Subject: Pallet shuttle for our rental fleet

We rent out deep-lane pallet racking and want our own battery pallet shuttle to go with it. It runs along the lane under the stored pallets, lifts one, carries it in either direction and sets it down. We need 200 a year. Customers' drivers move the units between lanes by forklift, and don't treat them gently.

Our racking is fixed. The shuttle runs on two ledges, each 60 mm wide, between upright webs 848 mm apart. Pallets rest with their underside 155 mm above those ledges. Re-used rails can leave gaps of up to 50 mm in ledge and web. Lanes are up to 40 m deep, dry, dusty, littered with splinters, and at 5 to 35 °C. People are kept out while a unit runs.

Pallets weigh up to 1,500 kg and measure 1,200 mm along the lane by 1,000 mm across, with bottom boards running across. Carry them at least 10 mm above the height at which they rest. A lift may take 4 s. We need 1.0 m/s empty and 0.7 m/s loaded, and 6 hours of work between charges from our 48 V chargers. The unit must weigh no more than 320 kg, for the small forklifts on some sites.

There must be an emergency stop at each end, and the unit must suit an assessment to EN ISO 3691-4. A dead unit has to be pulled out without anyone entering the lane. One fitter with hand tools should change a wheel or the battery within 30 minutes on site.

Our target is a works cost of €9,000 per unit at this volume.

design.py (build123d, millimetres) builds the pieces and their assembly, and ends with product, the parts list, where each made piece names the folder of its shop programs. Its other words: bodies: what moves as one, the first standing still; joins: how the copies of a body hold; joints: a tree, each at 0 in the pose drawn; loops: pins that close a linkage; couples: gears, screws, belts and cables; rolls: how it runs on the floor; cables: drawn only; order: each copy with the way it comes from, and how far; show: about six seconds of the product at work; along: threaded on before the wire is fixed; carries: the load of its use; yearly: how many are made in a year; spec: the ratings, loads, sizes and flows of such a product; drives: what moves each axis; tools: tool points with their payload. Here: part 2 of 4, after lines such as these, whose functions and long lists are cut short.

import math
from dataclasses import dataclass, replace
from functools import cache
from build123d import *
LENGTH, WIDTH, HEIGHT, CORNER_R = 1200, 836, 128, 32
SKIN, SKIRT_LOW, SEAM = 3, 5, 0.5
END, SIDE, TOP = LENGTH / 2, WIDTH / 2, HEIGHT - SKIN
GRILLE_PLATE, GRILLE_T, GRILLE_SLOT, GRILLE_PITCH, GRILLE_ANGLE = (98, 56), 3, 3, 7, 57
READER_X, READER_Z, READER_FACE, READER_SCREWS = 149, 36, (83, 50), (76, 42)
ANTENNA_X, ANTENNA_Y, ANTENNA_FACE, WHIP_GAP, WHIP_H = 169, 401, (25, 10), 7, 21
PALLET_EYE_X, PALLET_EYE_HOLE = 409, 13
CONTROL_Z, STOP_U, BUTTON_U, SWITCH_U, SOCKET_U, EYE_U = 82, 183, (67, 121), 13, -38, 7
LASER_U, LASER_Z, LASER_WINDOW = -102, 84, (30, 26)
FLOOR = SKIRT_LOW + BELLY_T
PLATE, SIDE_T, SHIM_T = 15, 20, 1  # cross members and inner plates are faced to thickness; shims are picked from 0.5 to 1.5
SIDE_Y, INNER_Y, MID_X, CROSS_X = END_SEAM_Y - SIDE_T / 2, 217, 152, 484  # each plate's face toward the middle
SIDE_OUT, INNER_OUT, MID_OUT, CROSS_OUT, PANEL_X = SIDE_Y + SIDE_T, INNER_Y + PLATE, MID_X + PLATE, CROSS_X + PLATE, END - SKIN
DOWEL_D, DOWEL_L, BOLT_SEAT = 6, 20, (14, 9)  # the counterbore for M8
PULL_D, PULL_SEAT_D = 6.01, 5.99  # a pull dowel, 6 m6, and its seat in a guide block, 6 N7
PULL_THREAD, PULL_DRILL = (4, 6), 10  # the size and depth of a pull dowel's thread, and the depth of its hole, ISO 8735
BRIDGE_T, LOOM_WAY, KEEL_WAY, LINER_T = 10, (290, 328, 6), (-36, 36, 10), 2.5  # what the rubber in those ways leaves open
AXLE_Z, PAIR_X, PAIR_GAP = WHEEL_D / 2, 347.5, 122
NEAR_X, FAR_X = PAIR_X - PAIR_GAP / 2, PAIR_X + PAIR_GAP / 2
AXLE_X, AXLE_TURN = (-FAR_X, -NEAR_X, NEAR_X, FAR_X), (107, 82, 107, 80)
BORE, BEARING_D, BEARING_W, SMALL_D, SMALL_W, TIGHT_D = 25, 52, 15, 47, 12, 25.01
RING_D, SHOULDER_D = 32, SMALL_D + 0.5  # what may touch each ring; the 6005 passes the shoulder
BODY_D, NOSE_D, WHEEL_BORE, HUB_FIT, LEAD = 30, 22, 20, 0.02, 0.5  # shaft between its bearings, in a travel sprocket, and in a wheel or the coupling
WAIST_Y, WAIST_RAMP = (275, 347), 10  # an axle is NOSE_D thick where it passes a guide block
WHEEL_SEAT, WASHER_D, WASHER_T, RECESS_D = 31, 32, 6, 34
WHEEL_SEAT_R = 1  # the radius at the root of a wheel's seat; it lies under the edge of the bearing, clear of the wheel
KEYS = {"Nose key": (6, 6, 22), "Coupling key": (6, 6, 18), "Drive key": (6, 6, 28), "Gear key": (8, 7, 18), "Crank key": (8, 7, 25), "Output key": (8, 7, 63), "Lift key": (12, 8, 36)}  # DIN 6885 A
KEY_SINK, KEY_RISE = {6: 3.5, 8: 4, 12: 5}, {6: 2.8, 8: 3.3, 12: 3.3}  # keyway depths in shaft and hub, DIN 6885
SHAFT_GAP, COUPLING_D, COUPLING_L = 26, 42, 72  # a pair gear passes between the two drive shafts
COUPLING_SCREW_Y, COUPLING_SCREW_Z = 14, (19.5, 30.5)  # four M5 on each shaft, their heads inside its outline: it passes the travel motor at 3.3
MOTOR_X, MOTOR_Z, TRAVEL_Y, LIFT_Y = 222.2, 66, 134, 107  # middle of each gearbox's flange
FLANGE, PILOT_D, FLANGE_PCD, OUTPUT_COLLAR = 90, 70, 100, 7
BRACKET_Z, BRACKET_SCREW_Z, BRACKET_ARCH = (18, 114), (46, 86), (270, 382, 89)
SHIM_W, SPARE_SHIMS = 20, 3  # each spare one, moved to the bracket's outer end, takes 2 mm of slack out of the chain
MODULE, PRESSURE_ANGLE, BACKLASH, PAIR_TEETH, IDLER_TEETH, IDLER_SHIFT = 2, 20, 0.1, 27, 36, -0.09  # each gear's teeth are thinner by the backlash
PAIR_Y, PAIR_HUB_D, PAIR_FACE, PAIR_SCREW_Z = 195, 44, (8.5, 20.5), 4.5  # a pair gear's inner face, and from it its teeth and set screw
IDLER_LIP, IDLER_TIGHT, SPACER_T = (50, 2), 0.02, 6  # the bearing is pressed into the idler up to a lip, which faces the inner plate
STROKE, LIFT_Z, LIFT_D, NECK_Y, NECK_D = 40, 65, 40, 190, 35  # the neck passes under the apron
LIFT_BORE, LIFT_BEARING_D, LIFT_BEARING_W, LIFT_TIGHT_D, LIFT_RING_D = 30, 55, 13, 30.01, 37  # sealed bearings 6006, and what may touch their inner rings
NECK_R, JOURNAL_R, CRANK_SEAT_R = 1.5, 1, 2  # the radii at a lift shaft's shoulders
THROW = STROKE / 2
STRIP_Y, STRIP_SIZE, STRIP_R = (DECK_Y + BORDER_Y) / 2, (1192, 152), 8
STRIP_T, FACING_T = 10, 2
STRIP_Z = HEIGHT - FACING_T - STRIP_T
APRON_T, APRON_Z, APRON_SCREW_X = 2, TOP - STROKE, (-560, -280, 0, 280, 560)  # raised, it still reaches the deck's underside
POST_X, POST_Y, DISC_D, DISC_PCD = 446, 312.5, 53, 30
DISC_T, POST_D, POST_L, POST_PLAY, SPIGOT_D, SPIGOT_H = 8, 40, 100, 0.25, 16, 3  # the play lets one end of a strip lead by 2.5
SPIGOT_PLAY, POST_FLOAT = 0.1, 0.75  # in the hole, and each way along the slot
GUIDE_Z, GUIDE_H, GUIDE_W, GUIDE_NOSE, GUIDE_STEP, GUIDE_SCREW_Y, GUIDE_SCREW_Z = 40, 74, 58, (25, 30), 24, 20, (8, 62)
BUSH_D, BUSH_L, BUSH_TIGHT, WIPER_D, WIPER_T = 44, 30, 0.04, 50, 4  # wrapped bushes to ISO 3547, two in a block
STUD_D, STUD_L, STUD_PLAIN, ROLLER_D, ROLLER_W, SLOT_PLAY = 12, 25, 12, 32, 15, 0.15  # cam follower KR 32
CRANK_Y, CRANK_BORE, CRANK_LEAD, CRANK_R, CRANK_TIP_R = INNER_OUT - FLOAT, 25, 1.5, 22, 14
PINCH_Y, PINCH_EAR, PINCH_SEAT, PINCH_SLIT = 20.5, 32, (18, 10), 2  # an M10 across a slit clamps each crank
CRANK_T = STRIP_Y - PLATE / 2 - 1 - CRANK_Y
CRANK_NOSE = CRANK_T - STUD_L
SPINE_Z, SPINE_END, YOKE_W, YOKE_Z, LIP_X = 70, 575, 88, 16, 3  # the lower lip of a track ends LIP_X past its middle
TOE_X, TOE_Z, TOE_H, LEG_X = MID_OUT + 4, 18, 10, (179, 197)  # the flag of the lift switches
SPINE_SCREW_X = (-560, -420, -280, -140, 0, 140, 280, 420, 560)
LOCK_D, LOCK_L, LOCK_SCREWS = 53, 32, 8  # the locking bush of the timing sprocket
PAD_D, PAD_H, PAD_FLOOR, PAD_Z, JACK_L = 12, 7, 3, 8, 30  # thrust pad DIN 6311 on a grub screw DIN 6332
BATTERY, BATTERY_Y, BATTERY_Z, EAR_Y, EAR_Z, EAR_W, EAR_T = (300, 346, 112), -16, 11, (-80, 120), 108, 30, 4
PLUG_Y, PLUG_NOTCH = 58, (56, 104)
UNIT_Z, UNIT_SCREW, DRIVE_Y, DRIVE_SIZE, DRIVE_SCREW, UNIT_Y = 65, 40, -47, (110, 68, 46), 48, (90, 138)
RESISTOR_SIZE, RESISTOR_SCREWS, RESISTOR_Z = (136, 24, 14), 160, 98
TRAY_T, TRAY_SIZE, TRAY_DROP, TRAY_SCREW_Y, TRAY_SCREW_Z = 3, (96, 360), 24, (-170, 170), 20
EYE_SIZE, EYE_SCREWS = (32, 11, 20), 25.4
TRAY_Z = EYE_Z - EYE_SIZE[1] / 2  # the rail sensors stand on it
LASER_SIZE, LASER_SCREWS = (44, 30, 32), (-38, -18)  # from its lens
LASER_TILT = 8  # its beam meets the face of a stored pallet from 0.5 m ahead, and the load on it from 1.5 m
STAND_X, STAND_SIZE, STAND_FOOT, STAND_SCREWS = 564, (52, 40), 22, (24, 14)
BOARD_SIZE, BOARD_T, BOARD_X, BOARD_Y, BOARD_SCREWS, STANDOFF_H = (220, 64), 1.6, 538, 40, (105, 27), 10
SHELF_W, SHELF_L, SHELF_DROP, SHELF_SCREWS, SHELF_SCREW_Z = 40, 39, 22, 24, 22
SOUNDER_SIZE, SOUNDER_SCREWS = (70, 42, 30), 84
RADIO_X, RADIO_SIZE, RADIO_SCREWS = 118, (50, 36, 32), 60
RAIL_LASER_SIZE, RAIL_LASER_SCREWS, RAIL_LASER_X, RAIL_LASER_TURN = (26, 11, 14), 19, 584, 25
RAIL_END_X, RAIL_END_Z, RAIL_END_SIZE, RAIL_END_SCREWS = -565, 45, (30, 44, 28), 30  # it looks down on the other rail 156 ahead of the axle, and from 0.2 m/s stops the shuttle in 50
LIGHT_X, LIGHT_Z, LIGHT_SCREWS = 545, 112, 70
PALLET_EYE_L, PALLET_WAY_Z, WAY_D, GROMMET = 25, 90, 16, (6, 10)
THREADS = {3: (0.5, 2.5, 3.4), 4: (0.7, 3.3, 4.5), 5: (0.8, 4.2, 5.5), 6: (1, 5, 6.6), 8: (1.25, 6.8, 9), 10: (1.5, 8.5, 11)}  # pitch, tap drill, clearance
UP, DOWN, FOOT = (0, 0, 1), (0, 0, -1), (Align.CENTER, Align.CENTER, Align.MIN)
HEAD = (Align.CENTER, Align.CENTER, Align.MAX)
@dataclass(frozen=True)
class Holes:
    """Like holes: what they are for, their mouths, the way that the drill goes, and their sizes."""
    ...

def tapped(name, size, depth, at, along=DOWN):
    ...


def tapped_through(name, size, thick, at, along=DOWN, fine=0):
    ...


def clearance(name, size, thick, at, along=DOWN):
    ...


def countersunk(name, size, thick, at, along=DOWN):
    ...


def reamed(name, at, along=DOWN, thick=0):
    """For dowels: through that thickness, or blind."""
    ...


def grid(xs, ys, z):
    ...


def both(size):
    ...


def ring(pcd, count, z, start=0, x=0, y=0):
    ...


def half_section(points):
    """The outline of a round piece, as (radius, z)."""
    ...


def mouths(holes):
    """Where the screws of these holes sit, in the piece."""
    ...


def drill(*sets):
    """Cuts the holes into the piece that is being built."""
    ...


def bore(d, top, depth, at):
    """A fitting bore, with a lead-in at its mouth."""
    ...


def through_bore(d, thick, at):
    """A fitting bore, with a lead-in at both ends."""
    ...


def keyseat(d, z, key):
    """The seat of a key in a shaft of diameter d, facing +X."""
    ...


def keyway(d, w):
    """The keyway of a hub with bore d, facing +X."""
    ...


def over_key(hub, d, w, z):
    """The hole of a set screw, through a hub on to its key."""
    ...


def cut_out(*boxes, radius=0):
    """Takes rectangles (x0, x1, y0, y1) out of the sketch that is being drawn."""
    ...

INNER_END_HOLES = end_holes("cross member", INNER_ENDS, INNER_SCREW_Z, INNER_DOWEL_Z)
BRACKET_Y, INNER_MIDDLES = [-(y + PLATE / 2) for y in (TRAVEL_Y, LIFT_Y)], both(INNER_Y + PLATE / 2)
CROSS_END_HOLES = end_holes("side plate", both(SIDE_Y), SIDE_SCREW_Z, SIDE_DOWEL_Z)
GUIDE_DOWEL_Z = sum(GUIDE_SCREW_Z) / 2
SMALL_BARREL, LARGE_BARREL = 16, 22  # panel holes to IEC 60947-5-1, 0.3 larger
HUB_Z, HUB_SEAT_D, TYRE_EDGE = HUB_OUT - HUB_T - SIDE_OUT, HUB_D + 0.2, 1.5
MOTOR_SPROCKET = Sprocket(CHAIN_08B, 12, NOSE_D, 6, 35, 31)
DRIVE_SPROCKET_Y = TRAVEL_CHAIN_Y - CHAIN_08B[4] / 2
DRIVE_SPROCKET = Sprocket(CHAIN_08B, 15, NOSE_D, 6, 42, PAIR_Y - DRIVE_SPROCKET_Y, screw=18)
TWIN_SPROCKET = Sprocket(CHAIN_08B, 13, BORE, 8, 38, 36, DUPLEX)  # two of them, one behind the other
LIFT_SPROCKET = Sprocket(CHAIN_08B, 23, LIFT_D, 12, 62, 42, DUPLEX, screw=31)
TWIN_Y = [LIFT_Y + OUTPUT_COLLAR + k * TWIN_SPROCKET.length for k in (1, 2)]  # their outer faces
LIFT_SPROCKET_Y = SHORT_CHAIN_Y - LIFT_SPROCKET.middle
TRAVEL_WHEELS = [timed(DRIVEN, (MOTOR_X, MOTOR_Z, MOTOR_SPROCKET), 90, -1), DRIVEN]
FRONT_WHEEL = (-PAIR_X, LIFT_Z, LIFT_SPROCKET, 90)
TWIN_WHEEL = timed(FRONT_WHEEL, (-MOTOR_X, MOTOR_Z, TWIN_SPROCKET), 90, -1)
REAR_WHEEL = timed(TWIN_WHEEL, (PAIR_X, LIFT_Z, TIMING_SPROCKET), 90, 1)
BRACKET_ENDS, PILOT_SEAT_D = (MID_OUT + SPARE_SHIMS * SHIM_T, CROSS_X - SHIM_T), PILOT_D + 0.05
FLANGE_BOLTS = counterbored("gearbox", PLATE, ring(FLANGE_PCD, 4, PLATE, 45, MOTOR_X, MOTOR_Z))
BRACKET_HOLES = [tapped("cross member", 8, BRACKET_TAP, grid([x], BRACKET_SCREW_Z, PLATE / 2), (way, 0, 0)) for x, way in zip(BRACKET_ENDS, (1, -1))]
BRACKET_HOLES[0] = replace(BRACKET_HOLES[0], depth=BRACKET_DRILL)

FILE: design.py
def bracket_blank(stock=0):
    with BuildSketch() as blank:
        with Locations((BRACKET_ENDS[0] - stock, BRACKET_Z[0])):
            Rectangle(BRACKET_ENDS[1] - BRACKET_ENDS[0] + 2 * stock, BRACKET_Z[1] - BRACKET_Z[0], align=Align.MIN)
        with Locations((BRACKET_ARCH[0], BRACKET_ARCH[2])):
            RectangleRounded(BRACKET_ARCH[1] - BRACKET_ARCH[0], HEIGHT, 20, align=(Align.MIN, Align.MAX), mode=Mode.SUBTRACT)
    return blank.sketch


def make_motor_bracket():
    """Drops in over the shafts with its gearmotor; the shims at its milled ends set the chain's tension, and each one moved takes the motor further from the shaft."""
    with BuildPart() as bracket:
        extrude(bracket_blank(), PLATE)
        through_bore(PILOT_SEAT_D, PLATE, [(MOTOR_X, MOTOR_Z)])
        drill(FLANGE_BOLTS, *BRACKET_HOLES)
    return bracket.part


def make_bracket_shim():
    """A fork that drops over both screws at an end of the bracket."""
    with BuildPart() as shim:
        with BuildSketch():
            with Locations((0, BRACKET_Z[0])):
                RectangleRounded(SHIM_W, BRACKET_Z[1] - BRACKET_Z[0], 2, align=(Align.CENTER, Align.MIN))
            SlotCenterToCenter(2 * BRACKET_SCREW_Z[1], THREADS[8][2], rotation=90, mode=Mode.SUBTRACT)
        extrude(amount=SHIM_T)
    return shim.part


# ================================================================ the gears of a driven pair
PAIR_L, IDLER_W, IDLER_BORE = INNER_Y - PAIR_Y, LIFT_BEARING_W + IDLER_LIP[1], LIFT_BEARING_D - IDLER_TIGHT
PAIR_TIP_R, IDLER_TIP_R = MODULE * (PAIR_TEETH / 2 + 1), MODULE * (IDLER_TEETH / 2 + 1 + IDLER_SHIFT)
PAIR_SCREW = over_key(PAIR_HUB_D, BORE, 8, PAIR_SCREW_Z)
PAIR_OUTSIDE = [(PAIR_HUB_D / 2, 0), (PAIR_HUB_D / 2, PAIR_FACE[0]), (PAIR_TIP_R - LEAD, PAIR_FACE[0]), (PAIR_TIP_R, PAIR_FACE[0] + LEAD),
                (PAIR_TIP_R, PAIR_FACE[1] - LEAD), (PAIR_TIP_R - LEAD, PAIR_FACE[1]), (RING_D / 2, PAIR_FACE[1]), (RING_D / 2, PAIR_L)]
IDLER_OUTSIDE = [(IDLER_TIP_R - LEAD, 0), (IDLER_TIP_R, LEAD), (IDLER_TIP_R, IDLER_W - LEAD), (IDLER_TIP_R - LEAD, IDLER_W)]


def tooth_spaces(teeth, shift=0):
    """The spaces of an involute gear, the first about +X."""
    angle, pitch_r = math.radians(PRESSURE_ANGLE), MODULE * teeth / 2
    base, root, beyond = pitch_r * math.cos(angle), pitch_r + MODULE * (shift - 1.25), pitch_r + MODULE * (shift + 1.1)
    involute = lambda a: math.tan(a) - a
    half = (MODULE * (math.pi / 2 - 2 * shift * math.tan(angle)) + BACKLASH) / (2 * pitch_r) - involute(angle)
    flank = [Vector(r, 0).rotate(Axis.Z, math.degrees(half + involute(math.acos(base / r)))) for r in [base + (beyond - base) * (k / 6) ** 2 for k in range(1, 7)]]
    other = [Vector(p.X, -p.Y) for p in flank]
    with BuildSketch() as space:
        with BuildLine():
            Spline(*flank)
            Spline(*other)
            Line(flank[-1], other[-1])
            ThreePointArc(flank[0], (root, 0), other[0])
        make_face()
    with BuildSketch() as spaces:
        with PolarLocations(0, teeth):
            add(space.sketch)
    return spaces.sketch


def make_pair_gear():
    """Its nose touches the inner ring of the axle's bearing."""
    r = BORE / 2
    with BuildPart() as gear:
        revolve(half_section([(r, PAIR_L - LEAD), (r, LEAD), (r + LEAD, 0), *PAIR_OUTSIDE, (r + LEAD, PAIR_L)]), Axis.Z)
        extrude(tooth_spaces(PAIR_TEETH), PAIR_L, dir=UP, mode=Mode.SUBTRACT)
        extrude(keyway(BORE, 8), PAIR_L, mode=Mode.SUBTRACT)
        drill(PAIR_SCREW)
    return gear.part


def make_idler_gear():
    with BuildPart() as gear:
        revolve(half_section([(IDLER_LIP[0] / 2, 0), *IDLER_OUTSIDE, (IDLER_LIP[0] / 2, IDLER_W)]), Axis.Z)
        bore(IDLER_BORE, IDLER_W, LIFT_BEARING_W, [(0, 0)])
        extrude(tooth_spaces(IDLER_TEETH, IDLER_SHIFT), IDLER_W, dir=UP, mode=Mode.SUBTRACT)
    return gear.part


SPACER_BORE = LIFT_BORE + 0.2


def make_bearing_spacer():
    """Between the inner rings of an idler's bearing and the lift shaft's own."""
    return make_ring(SPACER_BORE, LIFT_RING_D, SPACER_T)


def meshed(given, gear, near):
    """The gear (x, z, teeth) with its turn, the nearest to near at which it meshes with the given one."""
    toward, tooth = math.degrees(math.atan2(gear[1] - given[1], gear[0] - given[0])), 360 / gear[2]
    turn = toward + 180 + ((toward - given[3]) * given[2] - 180) / gear[2]
    return *gear, turn + tooth * round((near - turn) / tooth)


IDLER = meshed((NEAR_X, AXLE_Z, PAIR_TEETH, AXLE_TURN[2]), (PAIR_X, LIFT_Z, IDLER_TEETH), 90)
GEARED = meshed(IDLER, (FAR_X, AXLE_Z, PAIR_TEETH), AXLE_TURN[3])


# ================================================================ shafts: z runs outward from the middle of the shuttle
NOSE_FIT, WHEEL_FIT, SEAT_Y, AXLE_END = NOSE_D - HUB_FIT, WHEEL_BORE - HUB_FIT, SIDE_OUT - BEARING_W, SIDE_OUT + WHEEL_SEAT - 0.5
END_TAP, LIFT_FIT, LIFT_BEARING_Y = 16, LIFT_D - 2 * HUB_FIT, CRANK_Y - LIFT_BEARING_W
IDLER_BEARING_Y = LIFT_BEARING_Y - SPACER_T - LIFT_BEARING_W


def stepped(steps):
    """The outline of a shaft from (diameter, from, to), with a lead-in on the end of each step."""
    points = []
    for k, (d, z0, z1) in enumerate(steps):
        before, after = steps[k - 1][0] if k else 0, steps[k + 1][0] if k + 1 < len(steps) else 0
        points += [(d / 2 - LEAD, z0), (d / 2, z0 + LEAD)] if d - before > 1 else [(d / 2, z0)]
        points += [(d / 2, z1 - LEAD), (d / 2 - LEAD, z1)] if d - after > 1 else [(d / 2, z1)]
    return points


def mirrored(middle, steps):
    return [(d, -z1, -z0) for d, z0, z1 in reversed(steps)] + [(middle, -steps[0][1], steps[0][1])] + steps


def shaft_section(steps, radii=()):
    """radii: (z, radius) for each shoulder whose root is rounded."""
    with BuildSketch(Plane.XZ) as section:
        Polygon((0, steps[0][1]), *stepped(steps), (0, steps[-1][2]), align=None)
        for z, radius in radii:
            fillet(section.vertices().sort_by_distance((min(d for d, *ends in steps if z in ends) / 2, z))[0], radius)
    return section.sketch


def lift_shaft_outline(shoulder):
    """The steps of a lift shaft whose bearings go on as far as shoulder, and the radii at their roots."""
    steps = [(NECK_D, NECK_Y, shoulder), (LIFT_TIGHT_D, shoulder, CRANK_Y - 0.5), (CRANK_BORE - HUB_FIT, CRANK_Y - 0.5, CRANK_Y + CRANK_T - 1)]
    return mirrored(LIFT_FIT, steps), [(z, radius) for step, radius in zip(steps, (NECK_R, JOURNAL_R, CRANK_SEAT_R)) for z in both(step[1])]


ROOT_Y = SIDE_OUT - WHEEL_SEAT_R
STUB, STUB_RADII = [(BODY_D, INNER_Y + SMALL_W, SEAT_Y), (TIGHT_D, SEAT_Y, ROOT_Y), (WHEEL_FIT, ROOT_Y, AXLE_END)], [(ROOT_Y, WHEEL_SEAT_R)]
IDLE_AXLE = [(TIGHT_D, INNER_Y + 0.5, INNER_Y + SMALL_W), *STUB]
DRIVEN_AXLE = [(BORE - HUB_FIT, PAIR_Y + 0.5, INNER_Y), (TIGHT_D, INNER_Y, INNER_Y + SMALL_W), *STUB]
DRIVE_SHAFT = [(WHEEL_FIT, SHAFT_GAP / 2, COUPLING_L / 2 + 1), (NOSE_FIT, COUPLING_L / 2 + 1, PAIR_Y + 0.5), *DRIVEN_AXLE]
WAIST = [(BODY_D / 2, WAIST_Y[1] + WAIST_RAMP), (NOSE_D / 2, WAIST_Y[1]), (NOSE_D / 2, WAIST_Y[0]), (BODY_D / 2, WAIST_Y[0] - WAIST_RAMP)]
# The rollers overhang the bearings by 44. The rated load bends a lift shaft by 63 MPa at its journals and 95 at the root of a crank's seat, and slopes it 6 minutes of arc in them
(FRONT_SHAFT, FRONT_RADII), (REAR_SHAFT, REAR_RADII) = lift_shaft_outline(LIFT_BEARING_Y), lift_shaft_outline(IDLER_BEARING_Y)
WHEEL_TAP, IDLE_TAP = tapped("end screw", 8, END_TAP, [(0, 0, AXLE_END)]), tapped("end screw", 8, END_TAP, [(0, 0, IDLE_AXLE[0][1])], UP)
WHEEL_KEY, PAIR_KEY = (WHEEL_BORE, SIDE_OUT + WHEEL_SEAT / 2, "Nose key"), (BORE, PAIR_Y + PAIR_L / 2, "Gear key")
DRIVE_KEY, COUPLING_KEY = (NOSE_D, DRIVE_SPROCKET_Y + DRIVE_SPROCKET.length / 2, "Drive key"), (WHEEL_BORE, (SHAFT_GAP + COUPLING_L) / 4, "Coupling key")
CRANK_KEY, LIFT_KEY = (CRANK_BORE, CRANK_Y + CRANK_NOSE + 10.5, "Crank key"), (LIFT_D, LIFT_SPROCKET_Y + LIFT_SPROCKET.length / 2, "Lift key")
IDLE_KEYS, DRIVEN_KEYS, DRIVE_KEYS = [WHEEL_KEY], [WHEEL_KEY, PAIR_KEY], [WHEEL_KEY, PAIR_KEY, DRIVE_KEY, COUPLING_KEY]
CRANK_KEYS = [(CRANK_BORE, y, "Crank key") for y in both(CRANK_KEY[1])]


def shaft(steps, keys, holes=(), waist=(), radii=()):
    with BuildPart() as turned:
        revolve(shaft_section(steps, radii), Axis.Z)
        if waist:
            revolve(half_section(waist), Axis.Z, mode=Mode.SUBTRACT)
        for seat in keys:
            extrude(keyseat(*seat), 6, mode=Mode.SUBTRACT)
        drill(*holes)
    return turned.part


def make_idle_axle():
    return shaft(IDLE_AXLE, IDLE_KEYS, [WHEEL_TAP, IDLE_TAP], WAIST, STUB_RADII)


def make_driven_axle():
    return shaft(DRIVEN_AXLE, DRIVEN_KEYS, [WHEEL_TAP], WAIST, STUB_RADII)


def make_drive_shaft():
    """One comes in from each side with its bearings on, and a coupling joins the two."""
    return shaft(DRIVE_SHAFT, DRIVE_KEYS, [WHEEL_TAP], radii=STUB_RADII)


def make_front_lift_shaft():
    return shaft(FRONT_SHAFT, [*CRANK_KEYS, LIFT_KEY], radii=FRONT_RADII)


def make_rear_lift_shaft():
    """Its longer journals also carry the idlers."""
    return shaft(REAR_SHAFT, CRANK_KEYS, radii=REAR_RADII)


# ================================================================ lift
PINCH_Z = (CRANK_NOSE + CRANK_T) / 2
PINCH_HOLE = replace(clearance("pinch screw", 10, CRANK_R, [(CRANK_R, PINCH_Y, PINCH_Z)], (-1, 0, 0)), counterbore=PINCH_SEAT)
PINCH_TAP = tapped("pinch screw", 10, 15, [(-PINCH_SLIT / 2, PINCH_Y, PINCH_Z)], (-1, 0, 0))
STUD_HOLE = replace(tapped_through("cam follower", STUD_D, CRANK_T + 1, [(-THROW, 0, CRANK_T)], fine=1.5), through=False, tap_depth=STUD_L + 3)  # reamed at its mouth, for the stud's plain shank


def crank_outline():
    tip = THROW + CRANK_TIP_R
    with BuildSketch() as outline:
        Polygon((CRANK_R, -CRANK_R), (CRANK_R, PINCH_EAR), (-CRANK_R, PINCH_EAR), (-tip, CRANK_TIP_R), (-tip, -CRANK_R), align=None)
        fillet(outline.vertices().filter_by(lambda v: v.Y > 0), 5)
        fillet(outline.vertices().group_by(Axis.Y)[0], CRANK_R)
    return outline.sketch


def make_crank():
    """Its pinch screw, tightened to 50 N m (28 kN), grips the shaft with 170 N m and 14 kN along it; the rated load asks 76 N m, and the drive's limit 113.
    The key sets the four cranks in line, and would bear the rated load alone at 119 MPa. The chamfer in its nose clears the shaft's radius.
    The web of 1.5 between the stud and the bore lies on the clamped shaft, and the wall of 8 beyond the stud carries the clamp's pull."""
    r = CRANK_BORE / 2
    with BuildPart() as crank:
        Cylinder(LIFT_RING_D / 2, CRANK_NOSE, align=FOOT)
        extrude(Plane.XY.offset(CRANK_NOSE) * crank_outline(), CRANK_T - CRANK_NOSE, dir=UP)
        revolve(half_section([(0, 0), (r + CRANK_LEAD, 0), (r, CRANK_LEAD), (r, CRANK_T), (0, CRANK_T)]), Axis.Z, mode=Mode.SUBTRACT)
        extrude(keyway(CRANK_BORE, 8), CRANK_T, mode=Mode.SUBTRACT)
        drill(PINCH_HOLE, PINCH_TAP, STUD_HOLE)
        Box(PINCH_SLIT, PINCH_EAR, CRANK_T, align=(Align.CENTER, Align.MIN, Align.MIN), mode=Mode.SUBTRACT)
    return crank.part


TRACKS, TRACK_W = [(x, LIFT_Z - THROW) for x in both(PAIR_X)], ROLLER_D + SLOT_PLAY
TRACK_END = THROW + 0.5  # the centre of its round end
SPINE_HOLES = tapped("strip plate", 6, 13, [(x, STRIP_Z, PLATE / 2) for x in SPINE_SCREW_X], (0, -1, 0))


def track(stock=0):
    """The room of one roller, about the track's middle; it runs out toward +x."""
    with BuildSketch() as room:
        SlotCenterPoint((YOKE_W / 2, 0), (-TRACK_END, 0), TRACK_W - 2 * stock)
    return room.sketch


def spine_blank(stock=0):
    toe_low, toe_high, yoke = TOE_Z - TOE_H / 2, TOE_Z + TOE_H / 2, (PAIR_X - YOKE_W / 2, PAIR_X + YOKE_W / 2)
    half = [(LEG_X[0], SPINE_Z), (LEG_X[0], toe_high), (TOE_X, toe_high), (TOE_X, toe_low), (LEG_X[1], toe_low), (LEG_X[1], SPINE_Z),
            (yoke[0], SPINE_Z), (yoke[0], YOKE_Z), (yoke[1], YOKE_Z), (yoke[1], SPINE_Z), (SPINE_END, SPINE_Z), (SPINE_END, STRIP_Z)]
    with BuildSketch() as blank:
        Polygon(*half, *[(-x, z) for x, z in reversed(half)], align=None)
        fillet(blank.vertices().filter_by(lambda v: abs(v.Y - SPINE_Z) < 0.1), 5)
        fillet(blank.vertices().filter_by(lambda v: abs(v.Y - YOKE_Z) < 0.1), 15)
        with Locations(*TRACKS):
            add(track(stock), mode=Mode.SUBTRACT)
        cut_out(*[(x + LIP_X, x + YOKE_W, 0, z) for x, z in TRACKS])
    return blank.sketch


def make_spine():
    """The beam's web. In work each roller keeps to the -x half of its track, between two lips, and both lifts the strip and draws it down.
    With the cranks a quarter turn back from the bottom the rollers are clear of the lower lips, and the whole strip lifts off for service."""
    with BuildPart() as spine:
        extrude(spine_blank(), PLATE)
        drill(SPINE_HOLES)
    return spine.part


DISCS = [(x, STRIP_Y - POST_Y) for x in both(POST_X)]
SPIGOT_HOLE, SPIGOT_SLOT = DISCS
DISC_SEAT_D, DISC_SINK = DISC_D + 2 * POST_FLOAT, DISC_T - FACING_T
STRIP_HOLES = [
    countersunk("spine", 6, STRIP_T, grid(SPINE_SCREW_X, [0], STRIP_T)),
    Holes("posts", [p for x, y in DISCS for p in ring(DISC_PCD, 4, STRIP_T, 0, x, y)], DOWN, 5 + 2 * POST_FLOAT, STRIP_T),
    Holes("post spigot", [(*SPIGOT_HOLE, STRIP_T)], DOWN, SPIGOT_D, STRIP_T, ream=True)]


STRIP_CORE = (STRIP_SIZE[0] - 2 * APRON_T - 1, STRIP_SIZE[1] - 2 * APRON_T, STRIP_R - APRON_T)  # the aprons' ends stand 0.5 clear of it
APRON_TAPS = [tapped("aprons", 3, 9, [(x, s * STRIP_CORE[1] / 2, STRIP_T / 2) for x in APRON_SCREW_X], (0, -s, 0)) for s in (-1, 1)]
APRON_HOLES = countersunk("strip plate", 3, APRON_T, grid(APRON_SCREW_X, [STRIP_Z + STRIP_T / 2], APRON_T))


def strip_outline():
    with BuildSketch() as outline:
        RectangleRounded(*STRIP_CORE)
    return outline.sketch


def make_strip_plate():
    with BuildPart() as plate:
        extrude(strip_outline(), STRIP_T)
        with Locations(*[(x, y, STRIP_T) for x, y in DISCS]):
            Cylinder(DISC_SEAT_D / 2, DISC_SINK, align=HEAD, mode=Mode.SUBTRACT)
        with BuildSketch():
            with Locations(SPIGOT_SLOT):
                SlotCenterToCenter(2 * POST_FLOAT, SPIGOT_D)
        extrude(amount=STRIP_T, mode=Mode.SUBTRACT)
        drill(*STRIP_HOLES, *APRON_TAPS)
    return plate.part


def make_strip_apron():
    """Two of these wall a strip in all round, so that no gap opens to fingers or splinters as it rises; z = 0 is its inner face."""
    length, width = STRIP_SIZE
    with BuildPart() as apron:
        with BuildSketch(Plane.XZ.offset(-APRON_Z)):
            with Locations((0, APRON_T - width / 2)):
                RectangleRounded(length, width, STRIP_R)
                RectangleRounded(length - 2 * APRON_T, width - 2 * APRON_T, STRIP_R - APRON_T, mode=Mode.SUBTRACT)
            cut_out((-length, length, -length, APRON_T - width / 2 + SEAM / 2))
        extrude(amount=APRON_Z - STRIP_Z - STRIP_T)
        drill(APRON_HOLES)
    return apron.part


def make_strip_facing():
    with BuildPart() as facing:
        with BuildSketch():
            RectangleRounded(*STRIP_SIZE, STRIP_R)
        extrude(amount=FACING_T)
        with Locations(*DISCS):
            Cylinder(DISC_SEAT_D / 2, FACING_T, align=FOOT, mode=Mode.SUBTRACT)
    return facing.part


DISC_HOLES = replace(clearance("post", 5, DISC_T, ring(DISC_PCD, 4, DISC_T)), counterbore=(10, 5.5))


def make_disc():
    with BuildPart() as disc:
        Cylinder(DISC_D / 2, DISC_T, align=FOOT)
        chamfer(disc.edges().group_by(Axis.Z)[-1], LEAD)
        drill(DISC_HOLES)
    return disc.part


POST = [(POST_D - POST_PLAY, -POST_L, 0), (SPIGOT_D - SPIGOT_PLAY, 0, SPIGOT_H)]
POST_HOLES = tapped("disc", 5, 11, ring(DISC_PCD, 4, 0))


def make_post():
    with BuildPart() as post:
        revolve(shaft_section(POST), Axis.Z)
        drill(POST_HOLES)
    return post.part


GUIDE_BACK, WIPER_Z = CROSS_X - POST_X, GUIDE_H - WIPER_T
GUIDE_HOLES = [
    tapped("cross member", 8, 13, [(GUIDE_BACK, y, z) for y in both(GUIDE_SCREW_Y) for z in GUIDE_SCREW_Z], (-1, 0, 0)),
    replace(reamed("dowels", [(GUIDE_BACK, y, GUIDE_DOWEL_Z) for y in both(GUIDE_SCREW_Y)], (-1, 0, 0)), d=PULL_SEAT_D)]


def guide_outline(nose):
    with BuildSketch() as outline:
        with Locations((-nose, 0)):
            Rectangle(nose + GUIDE_BACK, GUIDE_W, align=(Align.MIN, Align.CENTER))
        fillet(outline.vertices().group_by(Axis.X)[0], 12)
    return outline.sketch


def make_guide_block():
    """Its foot is stepped back beside the axle."""
    with BuildPart() as block:
        extrude(guide_outline(GUIDE_NOSE[0]), GUIDE_STEP)
        extrude(Plane.XY.offset(GUIDE_STEP) * guide_outline(GUIDE_NOSE[1]), GUIDE_H - GUIDE_STEP, dir=UP)
        bore(WIPER_D, GUIDE_H, WIPER_T, [(0, 0)])
        through_bore(BUSH_D, WIPER_Z, [(0, 0)])
        drill(*GUIDE_HOLES)
    return block.part


# ================================================================ tray, bracket and board: x = 0 is the wall that they are screwed to, z = 0 their top
RAIL_LASER_Y = EYE_U + (END - SKIN / 2 - RAIL_LASER_X) * math.tan(math.radians(RAIL_LASER_TURN))  # its beam passes the middle of the slot
RAIL_LASER_PLACE = Pos(RAIL_LASER_X - CROSS_OUT, RAIL_LASER_Y) * Rot(0, 0, -RAIL_LASER_TURN)
LASER_X, STAND_Y = PANEL_X - 3, LASER_U - LASER_SIZE[2] / 2  # its lens, and the side that it is screwed by
STANDOFFS = [(BOARD_X - CROSS_OUT + x, BOARD_Y + y) for x in both(BOARD_SCREWS[1]) for y in (-BOARD_SCREWS[0], 0, BOARD_SCREWS[0])]
TRAY_HOLES = [
    tapped_through("rail laser", 3, TRAY_T, [tuple((RAIL_LASER_PLACE * Pos(0, y)).position) for y in both(RAIL_LASER_SCREWS / 2)]),
    Holes("standoffs", [(x, y, 0) for x, y in STANDOFFS], DOWN, 4.2, TRAY_T),
    tapped_through("laser bracket", 4, TRAY_T, grid([STAND_X - CROSS_OUT + x for x in both(STAND_SCREWS[0] / 2)], [STAND_Y - STAND_SCREWS[1]], 0)),
    clearance("cross member", 4, TRAY_T, [(TRAY_T, y, TRAY_SCREW_Z - TRAY_Z) for y in TRAY_SCREW_Y], (-1, 0, 0))]
SHELF_EYE_X = SIDE - SKIN - GRILLE_T - 1 - EYE_SIZE[2] / 2 - SIDE_OUT

SHELF_HOLES = [
    tapped_through("rail sensor", 3, TRAY_T, grid([SHELF_EYE_X], both(EYE_SCREWS / 2), 0)),
    clearance("side plate", 4, TRAY_T, [(TRAY_T, y, SHELF_SCREW_Z - TRAY_Z) for y in both(SHELF_SCREWS / 2)], (-1, 0, 0))]


LASER_BOLTS = [Vector(LASER_X, LASER_Z) + Vector(u, 0).rotate(Axis.Z, LASER_TILT) for u in LASER_SCREWS]
STAND_HOLES = [
    clearance("obstacle laser", 4, TRAY_T, [(p.Y - TRAY_Z, p.X - STAND_X, -TRAY_T) for p in LASER_BOLTS], UP),
    clearance("tray", 4, TRAY_T, [(TRAY_T, y, -STAND_SCREWS[1]) for y in both(STAND_SCREWS[0] / 2)], (-1, 0, 0))]


def shelf(length, width, drop, holes):
    """A sheet with one flange bent down, at an inside radius of one thickness."""
    with BuildPart() as bent:
        with BuildSketch(Plane.XZ) as section:
            Polygon((0, 0), (0, -drop), (TRAY_T, -drop), (TRAY_T, -TRAY_T), (length, -TRAY_T), (length, 0), align=None)
            for corner, radius in (((0, 0), 2 * TRAY_T), ((TRAY_T, -TRAY_T), TRAY_T)):
                fillet(section.vertices().sort_by_distance(corner)[0], radius)
        extrude(amount=width / 2, both=True)
        drill(*holes)
    return bent.part


def make_tray():
    return shelf(*TRAY_SIZE, TRAY_DROP, TRAY_HOLES)


def make_sensor_bracket():
    return shelf(SHELF_L, SHELF_W, SHELF_DROP, SHELF_HOLES)


def make_laser_bracket():
    """Stands on its flange; its two holes give the laser its tilt."""
    return shelf(*STAND_SIZE, STAND_FOOT, STAND_HOLES)


BOARD_HOLES = Holes("standoffs", grid((-BOARD_SCREWS[0], 0, BOARD_SCREWS[0]), both(BOARD_SCREWS[1]), BOARD_T), DOWN, 3.2, BOARD_T)


def make_control_board():
    with BuildPart() as board:
        Box(*BOARD_SIZE, BOARD_T, align=FOOT)
        drill(BOARD_HOLES)
    return board.part


# ================================================================ bought parts
SOCKETS = {3: (5.5, 2.5), 4: (7, 3), 5: (8.5, 4), 6: (10, 5), 8: (13, 6), 10: (16, 8)}  # ISO 4762: head and key


def hexagon(across_flats, z):
    with BuildSketch(Plane.XY.offset(z)) as six:
        RegularPolygon(across_flats / 2, 6, major_radius=False)
    return six.sketch


@cache
def make_screw(name):
    """A socket screw by its name: ISO4762 cap, ISO10642 countersunk or ISO4026 set screw."""
    standard, size = name.split(" M")
    d, length = map(int, size.split("x"))
    head, key = SOCKETS[d]
    r, tip = d / 2, [(d / 2, 0.12 * d - length), (0.38 * d, -length), (0, -length)]
    top, outline, key = {"ISO4762": (d, [(head / 2 - 0.1 * d, d), (head / 2, 0.9 * d), (head / 2, 0), (r, 0)], key),
                         "ISO10642": (0, [(1.12 * d, 0), (r, -0.62 * d)], 0.65 * d),
                         "ISO4026": (0, [(r, 0)], r)}[standard]
    with BuildPart() as screw:
        revolve(half_section([(0, top), *outline, *tip]), Axis.Z)
        extrude(hexagon(key, top), -0.45 * d, mode=Mode.SUBTRACT)
    return screw.part


def make_shoe_screw():
    """Its thrust point stands on z = 0."""
    with BuildPart() as screw:
        revolve(half_section([(0, 0), (2.25, 0), (2.25, 2.5), (1.9, 2.5), (1.9, 6), (3, 6.5), (3, JACK_L), (0, JACK_L)]), Axis.Z)
        extrude(hexagon(3, JACK_L), -3, mode=Mode.SUBTRACT)
    return screw.part


def make_thrust_pad():
    """Its snap ring, which lies in the screw's neck, is drawn as a lip"""
    with BuildPart() as pad:
        revolve(half_section([(0, 0), (PAD_D / 2, 0), (PAD_D / 2, 2.5), (5, 3), (5, PAD_H), (1.95, PAD_H), (1.95, PAD_FLOOR + 2.6), (2.3, PAD_FLOOR + 2.6), (2.3, PAD_FLOOR), (0, PAD_FLOOR)]), Axis.Z)
    return pad.part


COUPLING_SLIT, COUPLING_SEAT = 0.75, 5.5  # each half stands so far from the axis, and the screws' heads so far
COUPLING_BOLTS = [(COUPLING_SEAT, y, z) for y in both(COUPLING_SCREW_Y) for row in COUPLING_SCREW_Z for z in both(row)]
COUPLING_HOLES = clearance("clamp screws", 5, COUPLING_SEAT, COUPLING_BOLTS, (-1, 0, 0))
COUPLING_TAPS = tapped_through("clamp screws", 5, 13, [(-COUPLING_SLIT, y, z) for _, y, z in COUPLING_BOLTS], (-1, 0, 0))


def coupling_half(side):
    with BuildSketch() as half:
        Circle(COUPLING_D / 2)
        Circle(WHEEL_FIT / 2, mode=Mode.SUBTRACT)
        cut_out((side * COUPLING_SLIT, -side * COUPLING_D, -COUPLING_D, COUPLING_D))
    return half.sketch


def make_coupling_body():
    """The keyed half of a split coupling, toward +x."""
    with BuildPart() as body:
        extrude(coupling_half(1), COUPLING_L / 2, both=True)
        extrude(keyway(WHEEL_BORE, 6), COUPLING_L / 2, both=True, mode=Mode.SUBTRACT)
        with Locations(*mouths(COUPLING_HOLES)):
            Cylinder(4.5, COUPLING_D, align=FOOT, mode=Mode.SUBTRACT)
        drill(COUPLING_HOLES)
    return body.part


def make_coupling_cap():
    with BuildPart() as cap:
        extrude(coupling_half(-1), COUPLING_L / 2, both=True)
        drill(replace(COUPLING_TAPS, depth=COUPLING_D / 2))
    return cap.part


def make_locking_bush():
    """Two slit cones that a ring of screws draws together; they are drawn as one"""
    with BuildPart() as bush:
        add(make_ring(LIFT_FIT, LOCK_D, LOCK_L))
        with Locations(*ring((LIFT_D + LOCK_D) / 2 + 1, LOCK_SCREWS, LOCK_L, 180 / LOCK_SCREWS)):
            Cylinder(3.5, 4, align=FOOT)
        Box(LOCK_D, 1.5, LOCK_L, align=(Align.MIN, Align.CENTER, Align.MIN), mode=Mode.SUBTRACT)
    return bush.part


def make_ring(inside, outside, width):
    with BuildPart() as plain:
        Cylinder(outside / 2, width, align=FOOT)
        Cylinder(inside / 2, width, align=FOOT, mode=Mode.SUBTRACT)
    return plain.part


LIFT_RINGS, BALL_D, BALL_PCD = (38.2, 38.8), 7, (LIFT_BORE + LIFT_BEARING_D) / 2  # where a 6006's inner ring ends and its seals begin


def make_lift_inner_ring():
    """The edges of its bore clear the radius at the shaft's shoulder. Its balls are drawn as one ring"""
    with BuildPart() as inner:
        add(make_ring(LIFT_BORE, LIFT_RINGS[0], LIFT_BEARING_W))
        chamfer(inner.edges().filter_by(GeomType.CIRCLE).group_by(SortBy.RADIUS)[0], JOURNAL_R)
        with Locations((0, 0, LIFT_BEARING_W / 2)):
            Torus(BALL_PCD / 2, BALL_D / 2)
    return inner.part


def make_lift_outer_ring():
    with BuildPart() as outer:
        add(make_ring(LIFT_RINGS[1], LIFT_BEARING_D, LIFT_BEARING_W))
        with Locations((0, 0, LIFT_BEARING_W / 2)):
            Torus(BALL_PCD / 2, BALL_D / 2 + 0.05, mode=Mode.SUBTRACT)
    return outer.part


def make_nut(d, across_flats, height):
    with BuildPart() as nut:
        extrude(hexagon(across_flats, 0), height)
        Cylinder(d / 2, height, align=FOOT, mode=Mode.SUBTRACT)
    return nut.part


def make_key(name):
    """It lies along z, with its back on x = 0."""
    w, h, length = KEYS[name]
    with BuildPart() as key:
        with BuildSketch(Plane.YZ):
            SlotOverall(length, w, rotation=90)
        extrude(amount=h)
    return key.part


def make_dowel(d=DOWEL_D):
    with BuildPart() as dowel:
        Cylinder(d / 2, DOWEL_L, align=FOOT)
        chamfer(dowel.edges().filter_by(GeomType.CIRCLE), 0.6)
    return dowel.part


def make_pull_dowel():
    """Stands in a blind hole of a guide block, and is drawn from the end bay by a screw: the block then lifts out, and frees the axle beside it."""
    with BuildPart() as dowel:
        add(make_dowel(PULL_D))
        drill(replace(tapped("draw screw", *PULL_THREAD, [(0, 0, DOWEL_L)]), depth=PULL_DRILL))
    return dowel.part


def make_roller_stud():
    """The stud of a cam follower, with its two side washers; z = 0 bears on the crank."""
    r, w = STUD_D / 2, ROLLER_W
    with BuildPart() as stud:
        revolve(half_section([(0, -STUD_L), (r - 1, -STUD_L), (r, 1 - STUD_L), (r, 0), (11.5, 0), (11.5, 2), (9, 2), (9, w - 2), (11.5, w - 2), (11.5, w), (0, w)]), Axis.Z)
        extrude(hexagon(6, w), -6, mode=Mode.SUBTRACT)
    return stud.part


def make_roller():
    r, w = ROLLER_D / 2, ROLLER_W
    with BuildPart() as roller:
        revolve(half_section([(11.6, 0.5), (r, 0.5), (r, w - 0.5), (11.6, w - 0.5), (11.6, w - 2.05), (9.03, w - 2.05), (9.03, 2.05), (11.6, 2.05)]), Axis.Z)
    return roller.part


@dataclass(frozen=True)
class Gearmotor:
    """A servo motor on a planetary gearbox: z = 0 is the mounting face, and the output points to +z."""
    y: float
    gearbox: float
    frame: float
    motor: float
    shaft: float
    hubs: float  # the length of what its shaft carries
    key: str

    @property
    def shaft_end(self):
        return OUTPUT_COLLAR + self.hubs - 0.5

    @property
    def key_seat(self):
        return self.shaft, OUTPUT_COLLAR + self.hubs / 2, self.key


TRAVEL_UNIT = Gearmotor(TRAVEL_Y, 95, 80, 175, NOSE_D, MOTOR_SPROCKET.length, "Drive key")
LIFT_UNIT = Gearmotor(LIFT_Y, 140, 60, 150, BORE, 2 * TWIN_SPROCKET.length, "Output key")
JOURNAL_D, JOURNAL_L, ROTOR_D = 35, 45, 30
GEARBOX_HOLES = tapped("bracket", 8, 14, ring(FLANGE_PCD, 4, 0, 45))
MOTOR_PLUG_Z, MOTOR_PLUG_X, MOTOR_PLUG_Y = 95, 54, (50, 95)  # power with brake, and encoder


def make_gearbox(unit):
    with BuildPart() as case:
        with BuildSketch():
            RectangleRounded(FLANGE, FLANGE, 6)
        extrude(amount=-22)
        Cylinder(FLANGE / 2 - 1, unit.gearbox, align=HEAD)
        with BuildSketch(Plane.XY.offset(-unit.gearbox)):
            RectangleRounded(FLANGE, FLANGE, 12)
        extrude(amount=24)
        Cylinder(PILOT_D / 2, OUTPUT_COLLAR - 1, align=FOOT)
        Cylinder(JOURNAL_D / 2 + 0.03, 2 * JOURNAL_L + 0.1, mode=Mode.SUBTRACT)
        Cylinder(ROTOR_D / 2 + 0.03, unit.gearbox, align=HEAD, mode=Mode.SUBTRACT)
        drill(GEARBOX_HOLES)
    return case.part


def make_output(unit):
    with BuildPart() as output:
        revolve(shaft_section([(JOURNAL_D, -JOURNAL_L, OUTPUT_COLLAR), (unit.shaft - HUB_FIT, OUTPUT_COLLAR, unit.shaft_end)]), Axis.Z)
        extrude(keyseat(*unit.key_seat), 5, mode=Mode.SUBTRACT)
        drill(tapped("end screw", 8, END_TAP, [(0, 0, unit.shaft_end)]))
    return output.part


def make_motor(unit):
    """Stator, brake and encoder, with their two sockets toward +x."""
    back = -unit.gearbox - unit.motor
    with BuildPart() as motor:
        with BuildSketch(Plane.XY.offset(back)) as frame:
            Rectangle(unit.frame, unit.frame)
            chamfer(frame.vertices(), unit.frame / 8)
        extrude(amount=unit.motor)
        with Locations(*[(MOTOR_PLUG_X, MOTOR_PLUG_Z - MOTOR_Z, -unit.y - y) for y in MOTOR_PLUG_Y]):
            Box(MOTOR_PLUG_X - 20, 20, 22, align=(Align.MAX, Align.CENTER, Align.CENTER))
        with Locations((0, 0, back + 30)):
            Cylinder(ROTOR_D / 2 + 0.03, unit.motor, align=FOOT, mode=Mode.SUBTRACT)
    return motor.part


def make_rotor(unit):
    """The motor's rotor with the gearbox's sun pinion."""
    with BuildPart() as rotor:
        with Locations((0, 0, -JOURNAL_L - 0.5)):
            Cylinder(ROTOR_D / 2, unit.gearbox + unit.motor - JOURNAL_L - 31, align=HEAD)
    return rotor.part


EAR_X, PLUG_Z, PLUG_X = MID_X + PLATE / 2, 113, BATTERY[0] / 2 - 25
EARS = [(s * EAR_X, s * y) for s in (-1, 1) for y in EAR_Y]
BATTERY_HOLES = clearance("cross members", 6, EAR_T, [(x, y, EAR_Z + EAR_T) for x, y in EARS])


def make_battery():
    """11 litres. Hangs by four ears, and lifts out by two folding handles; its sockets lie in a recess at each end of the lid.
    The case lies off the middle of its ears, so that the wrong way round it stands on the chain shoe and won't go in."""
    with BuildPart() as pack:
        with BuildSketch(Plane.XY.offset(BATTERY_Z)):
            with Locations((0, BATTERY_Y)):
                RectangleRounded(*BATTERY[:2], 6)
        extrude(amount=BATTERY[2])
        with Locations(*[(x - math.copysign(PLATE / 2, x), y, EAR_Z) for x, y in EARS]):
            Box(2 * PLATE, EAR_W, EAR_T, align=FOOT)
        with Locations((0, 0, FLOOR)):  # the way of the keel's cables
            Box(BATTERY[0], KEEL_WAY[1] - KEEL_WAY[0], KEEL_WAY[2] + 1, align=FOOT, mode=Mode.SUBTRACT)
        with Locations(*[(s * (PLUG_X + 15), s * PLUG_Y, PLUG_Z - 10) for s in (-1, 1)]):
            Box(30, PLUG_NOTCH[0], 30, align=FOOT, mode=Mode.SUBTRACT)
        with Locations(*[(x, BATTERY_Y, BATTERY_Z + BATTERY[2]) for x in both(50)]):
            Box(45, 110, 7, align=HEAD, mode=Mode.SUBTRACT)
            with Locations((0, 0, -4)):
                Cylinder(2.5, 110, rotation=(90, 0, 0))
        drill(BATTERY_HOLES)
    return pack.part


UNIT_FOOT = 4
DRIVE_HOLES = clearance("cross member", 4, UNIT_FOOT, grid(both(DRIVE_SCREW), both(UNIT_SCREW), UNIT_FOOT))
UNIT_HOLES = clearance("cross member", 4, UNIT_FOOT, grid([0], both(UNIT_SCREW), UNIT_FOOT))
UNITS = {"Contactor": (46, 60, 52), "Fuse holder": (34, 66, 36), "Safety relay": (45, 68, 52), "Converter": (46, 68, 36)}


def make_unit(size, holes):
    """A case on a mounting foot, with its two terminal strips on the front."""
    with BuildPart() as unit:
        Box(size[0], 2 * UNIT_SCREW + 10, UNIT_FOOT, align=FOOT)
        with BuildSketch():
            RectangleRounded(size[0], size[1], 3)
        extrude(amount=size[2] - 6)
        with Locations(*[(0, y, 0) for y in both(size[1] / 2 - 12)]):
            Box(size[0] - 6, 16, size[2], align=FOOT)
        drill(holes)
    return unit.part


EYE_HOLES = clearance("shelf", 3, EYE_SIZE[1], grid([0], both(EYE_SCREWS / 2), EYE_SIZE[1]))
RAIL_LASER_HOLES = clearance("tray", 3, RAIL_LASER_SIZE[1], grid([0], both(RAIL_LASER_SCREWS / 2), RAIL_LASER_SIZE[1]))
LASER_HOLES = tapped("bracket", 4, 9, grid(LASER_SCREWS, [0], LASER_SIZE[2] / 2))
RAIL_END_HOLES = clearance("side plate", 3, RAIL_END_SIZE[2], grid([0], both(RAIL_END_SCREWS / 2), RAIL_END_SIZE[2]))


def eye(size, holes):
    """A small sensor with two lenses, which look toward +x."""
    with BuildPart() as sensor:
        Box(size[2], size[0], size[1], align=FOOT)
        with Locations(*[(size[2] / 2, y, size[1] / 2) for y in both(5)]):
            Cylinder(4, 1, rotation=(0, 90, 0), mode=Mode.SUBTRACT)
        drill(holes)
    return sensor.part


def make_rail_sensor():
    return eye(EYE_SIZE, EYE_HOLES)


def make_rail_laser():
    return eye(RAIL_LASER_SIZE, RAIL_LASER_HOLES)


def make_obstacle_laser():
    """Its lens is at the origin, and looks toward +x."""
    with BuildPart() as laser:
        Box(*LASER_SIZE, align=(Align.MAX, Align.CENTER, Align.CENTER))
        Cylinder(10, 2, rotation=(0, 90, 0), mode=Mode.SUBTRACT)
        drill(LASER_HOLES)
    return laser.part


def make_rail_end_sensor():
    """It looks toward -y."""
    with BuildPart() as sensor:
        Box(*RAIL_END_SIZE, align=FOOT)
        with Locations((0, -RAIL_END_SIZE[1] / 2, RAIL_END_SIZE[2] - 10)):
            Cylinder(7, 2, rotation=(90, 0, 0), mode=Mode.SUBTRACT)
        drill(RAIL_END_HOLES)
    return sensor.part


def make_barrel(d, length):
    """A threaded sensor, whose face is at z = 0."""
    with BuildPart() as barrel:
        Cylinder(d / 2, length, align=HEAD)
        chamfer(barrel.edges().filter_by(GeomType.CIRCLE), 0.5)
    return barrel.part


def make_pallet_sensor():
    """It looks up through the border; its collar seats on z = 0."""
    with BuildPart() as sensor:
        add(make_barrel(8, PALLET_EYE_L))
        Cylinder(PALLET_EYE_HOLE / 2 - 1, SKIN - 0.5, align=FOOT)
    return sensor.part


READER_T = SIDE - SIDE_OUT
READER_HOLES = replace(clearance("side plate", 3, READER_T, grid(both(READER_SCREWS[0] / 2), both(READER_SCREWS[1] / 2), READER_T)), counterbore=(6, 20))
SOUNDER_HOLES = clearance("side plate", 4, UNIT_FOOT, grid(both(SOUNDER_SCREWS / 2), [0], UNIT_FOOT))
LIGHT_HOLES = clearance("side plate", 3, UNIT_FOOT, grid(both(LIGHT_SCREWS / 2), [0], UNIT_FOOT))

RADIO_HOLES = clearance("side plate", 4, UNIT_FOOT, grid(both(RADIO_SCREWS / 2), [0], UNIT_FOOT))
RESISTOR_HOLES = clearance("inner plate", 6, UNIT_FOOT, grid(both(RESISTOR_SCREWS / 2), [0], UNIT_FOOT))


def make_radio():
    with BuildPart() as radio:
        Box(RADIO_SCREWS + 10, 12, UNIT_FOOT, align=FOOT)
        with BuildSketch():
            RectangleRounded(*RADIO_SIZE[:2], 3)
        extrude(amount=RADIO_SIZE[2])
        drill(RADIO_HOLES)
    return radio.part


def make_brake_resistor():
    """It stands on a foot at each end, clear of the lift shaft's bearing."""
    with BuildPart() as resistor:
        Box(RESISTOR_SCREWS + 16, RESISTOR_SIZE[1], UNIT_FOOT, align=FOOT)
        Box(*RESISTOR_SIZE, align=FOOT)
        Box(RESISTOR_SIZE[0] - 20, RESISTOR_SIZE[1], 2, align=FOOT, mode=Mode.SUBTRACT)
        drill(RESISTOR_HOLES)
    return resistor.part


def make_tag_reader():
    with BuildPart() as reader:
        Box(*READER_FACE, READER_T, align=FOOT)
        drill(READER_HOLES)
    return reader.part


def make_sounder():
    with BuildPart() as sounder:
        Box(SOUNDER_SCREWS + 12, 16, UNIT_FOOT, align=FOOT)
        with BuildSketch():
            RectangleRounded(*SOUNDER_SIZE[:2], 12)
        extrude(amount=SOUNDER_SIZE[2])
        with BuildSketch(Plane.XY.offset(SOUNDER_SIZE[2])):
            SlotOverall(SOUNDER_SIZE[0] - 10, SOUNDER_SIZE[1] - 10)
        extrude(amount=-4, taper=45, mode=Mode.SUBTRACT)
        drill(SOUNDER_HOLES)
    return sounder.part


def make_light_bar():
    with BuildPart() as bar:
        Box(LIGHT_SCREWS + 10, 16, UNIT_FOOT, align=FOOT)
        Box(LIGHT_SCREWS - 10, 16, 10, align=FOOT)
        drill(LIGHT_HOLES)
    return bar.part


ANTENNA_L = 14


def make_antenna():
    """Snaps into the border from above, by two arms that spring from its foot; z = 0 is the border's top."""
    x, catch = ANTENNA_FACE[0] / 2 - 1.1, -SKIN - 0.2
    with BuildPart() as antenna:
        Box(*ANTENNA_FACE, 1, align=FOOT)
        Box(2 * x, ANTENNA_FACE[1] - 2.2, ANTENNA_L, align=HEAD)
        with BuildSketch(Plane.XZ):
            Polygon((-x - 0.6, catch), (-x, catch - 4), (x, catch - 4), (x + 0.6, catch), align=None)
        extrude(amount=2, both=True)
        with Locations(*[(s * (x - 1.5), 0, 0) for s in (-1, 1)]):
            Box(1.2, ANTENNA_FACE[1], ANTENNA_L - 1.5, align=HEAD, mode=Mode.SUBTRACT)
        with Locations(*[(s * x, 0, 0) for s in (-1, 1)]):
            Box(3, ANTENNA_FACE[1], 1, align=HEAD, mode=Mode.SUBTRACT)
        with Locations(*[(u, 0) for u in both(WHIP_GAP / 2)]):
            Cylinder(0.6, WHIP_H, align=FOOT)
    return antenna.part


BARREL_L, NUT_H = 34, 4


def panel_device(barrel, front):
    """What stands in front of the panel, as (radius, z), on a threaded barrel."""
    return half_section([(0, -BARREL_L), (barrel / 2, -BARREL_L), (barrel / 2, 0), *front, (0, front[-1][1])])


def make_stop_button():
    with BuildPart() as button:
        revolve(panel_device(SMALL_BARREL, [(11.5, 0), (11.5, 3), (11, 3), (11, 10), (12.5, 11), (12.5, 17)]), Axis.Z)
        fillet(button.edges().group_by(Axis.Z)[-1], 2.5)
    return button.part


def make_push_button():
    with BuildPart() as button:
        revolve(panel_device(LARGE_BARREL, [(12.5, 0), (12.5, 0.8), (11, 2), (8.5, 2), (8.5, 1.2), (7.5, 1.2), (7.5, 2)]), Axis.Z)
    return button.part


def make_main_switch():
    with BuildPart() as switch:
        revolve(panel_device(SMALL_BARREL, [(9.5, 0), (9.5, 2), (6.5, 2), (6.5, 11), (5.5, 12), (3.5, 12), (3.5, 11)]), Axis.Z)
    return switch.part


SOCKET_FACE, SOCKET_T = 32, 8


def make_charging_socket():
    with BuildPart() as socket:
        Cylinder(LARGE_BARREL / 2, BARREL_L, align=HEAD)
        with BuildSketch():
            RectangleRounded(SOCKET_FACE, SOCKET_FACE, 3)
        extrude(amount=SOCKET_T)
        revolve(half_section([(9, SOCKET_T - 5), (12, SOCKET_T - 5), (12, SOCKET_T), (9, SOCKET_T)]), Axis.Z, mode=Mode.SUBTRACT)
        with Locations(*ring(9, 3, SOCKET_T, 90)):
            Cylinder(1.5, 6, align=HEAD, mode=Mode.SUBTRACT)
    return socket.part


def make_socket_latch():
    with BuildPart() as latch:
        with Locations((0, SOCKET_FACE / 2, 0)):
            Box(14, 6, SOCKET_T + 3, align=(Align.CENTER, Align.MIN, Align.MIN))
    return latch.part


# ================================================================ where the copies go
def across(side, x, y, z, turn=0):
    """On an axis across the lane: z points outward on that side (-1 is the near one), and x is turned up by turn."""
    return Location(Plane((x, side * y, z), x_dir=(math.cos(math.radians(turn)), 0, math.sin(math.radians(turn))), z_dir=(0, side, 0)))


def on_side(x, y, z):
    """On the near side, facing out."""
    return across(-1, x, y, z)


def on_end(x, y, z, way=1):
    """At the rear end, facing out (or in)."""
    return Location(Plane((x, y, z), x_dir=(0, way, 0), z_dir=(way, 0, 0)))


HALVES = (Location(), Rot(0, 0, 180))  # the near side and the rear end; and the same turned round, for the far side and the front
FLIP = Rot(180, 0, 0)


def twice(*places):
    return [half * place for half in HALVES for place in places]


def screws(places, *sets, sink=0):
    return [place * mouth * Pos(0, 0, -sink) for place in places for holes in sets for mouth in mouths(holes)]


def keyed(place, d, z, key):
    return place * Pos(d / 2 - KEY_SINK[KEYS[key][0]], 0, z)


def set_screw(place, d, w, z):
    """M6 x 6, with its tip on the key."""
    return place * Pos(d / 2 - KEY_SINK[w] + {6: 6, 8: 7, 12: 8}[w] + 6, 0, z) * Rot(0, 90, 0)


def along(places, z):
    return [place * Pos(0, 0, z) for place in places]


def from_behind(places, holes):
    """Screws that come through these holes from their other end."""
    return [place * FLIP for place in screws(places, holes, sink=holes.depth)]


SIDES = (-1, 1)
WHEELS = [(side, x, turn) for x, turn in zip(AXLE_X, (*AXLE_TURN[:3], GEARED[3])) for side in SIDES]  # 1 to 4 idle, 5 and 6 on the drive shafts, 7 and 8 geared to them
AXLES = [across(side, x, 0, AXLE_Z, turn) for side, x, turn in WHEELS]
CRANKS = [across(side, x, 0, LIFT_Z, FRONT_WHEEL[3]) for x in both(PAIR_X) for side in SIDES]
ROLLERS = [crank * Pos(-THROW, 0, CRANK_Y + CRANK_T) for crank in CRANKS]
LIFT_SHAFTS = CRANKS[1::2]
TIMING = across(1, PAIR_X, TWIN_Y[1], LIFT_Z, REAR_WHEEL[3]) * FLIP
GEARMOTORS = [half * on_side(MOTOR_X, y, MOTOR_Z) for half, y in zip(HALVES, (TRAVEL_Y, LIFT_Y))]  # travel, lift
BRACKETS = [half * on_side(0, y, 0) for half, y in zip(HALVES, (TRAVEL_Y, LIFT_Y))]
SHIMS = [half * on_end(x, y, 0) for half, y in zip(HALVES, BRACKET_Y) for x in [*[MID_OUT + k * SHIM_T for k in range(SPARE_SHIMS)], BRACKET_ENDS[1]]]
OUTPUTS = [across(-1, MOTOR_X, TRAVEL_Y, MOTOR_Z, TRAVEL_WHEELS[0][3]), across(1, -MOTOR_X, LIFT_Y, MOTOR_Z, TWIN_WHEEL[3])]
OUTPUT_ENDS = [place * Pos(0, 0, OUTPUT_COLLAR + unit.hubs) for place, unit in zip(OUTPUTS, (TRAVEL_UNIT, LIFT_UNIT))]
RETAINERS = [across(side, x, SIDE_OUT, AXLE_Z) for side, x, _ in WHEELS] + [across(side, x, INNER_OUT, LIFT_Z) for x in both(PAIR_X) for side in SIDES]
CORES = along(AXLES, SIDE_OUT)
BEARINGS, SMALL_BEARINGS = along(AXLES, SEAT_Y), along(AXLES, INNER_Y)
CRANK_PLACES, IDLERS = along(CRANKS, CRANK_Y), [across(side, PAIR_X, IDLER_BEARING_Y, LIFT_Z, IDLER[3]) for side in SIDES]
LIFT_BEARINGS = along(CRANKS, LIFT_BEARING_Y) + IDLERS
SMALL_SEATS = [across(side, x, INNER_Y, AXLE_Z) for side, x, _ in WHEELS]
WASHERS = along(CORES, WHEEL_SEAT) + [place * FLIP for place in SMALL_BEARINGS[:4]] + OUTPUT_ENDS
HUBS = along(CORES, HUB_Z)
STRIPS = twice(Pos(0, -STRIP_Y, STRIP_Z))
APRONS = twice(*[Pos(0, -STRIP_Y) * half * on_side(0, STRIP_CORE[1] / 2, 0) for half in HALVES])
POSTS = twice(*[Pos(x, -POST_Y, STRIP_Z) for x in both(POST_X)])
DISC_PLACES = along(POSTS, STRIP_T - DISC_SINK)
GUIDES = twice(*[Pos(POST_X, y, GUIDE_Z) for y in both(POST_Y)])
SIDE_PLATES, REAR_PLATES = twice(on_side(0, SIDE_Y, 0)), [on_side(0, INNER_Y, 0), on_side(0, -INNER_OUT, 0)]
INNER_PLATES = [HALVES[1] * place for place in REAR_PLATES[::-1]] + REAR_PLATES  # in the order of the cranks
MIDDLE_MEMBERS, END_MEMBERS = twice(on_end(MID_X, 0, 0)), twice(on_end(CROSS_X, 0, 0))
DOWELS = screws(MIDDLE_MEMBERS + END_MEMBERS, *CROSS_END_HOLES[2:], sink=DOWEL_L / 2) + screws(INNER_PLATES, *INNER_END_HOLES[2:], sink=DOWEL_L / 2)
PULL_DOWELS = screws(GUIDES, GUIDE_HOLES[1], sink=DOWEL_L / 2)
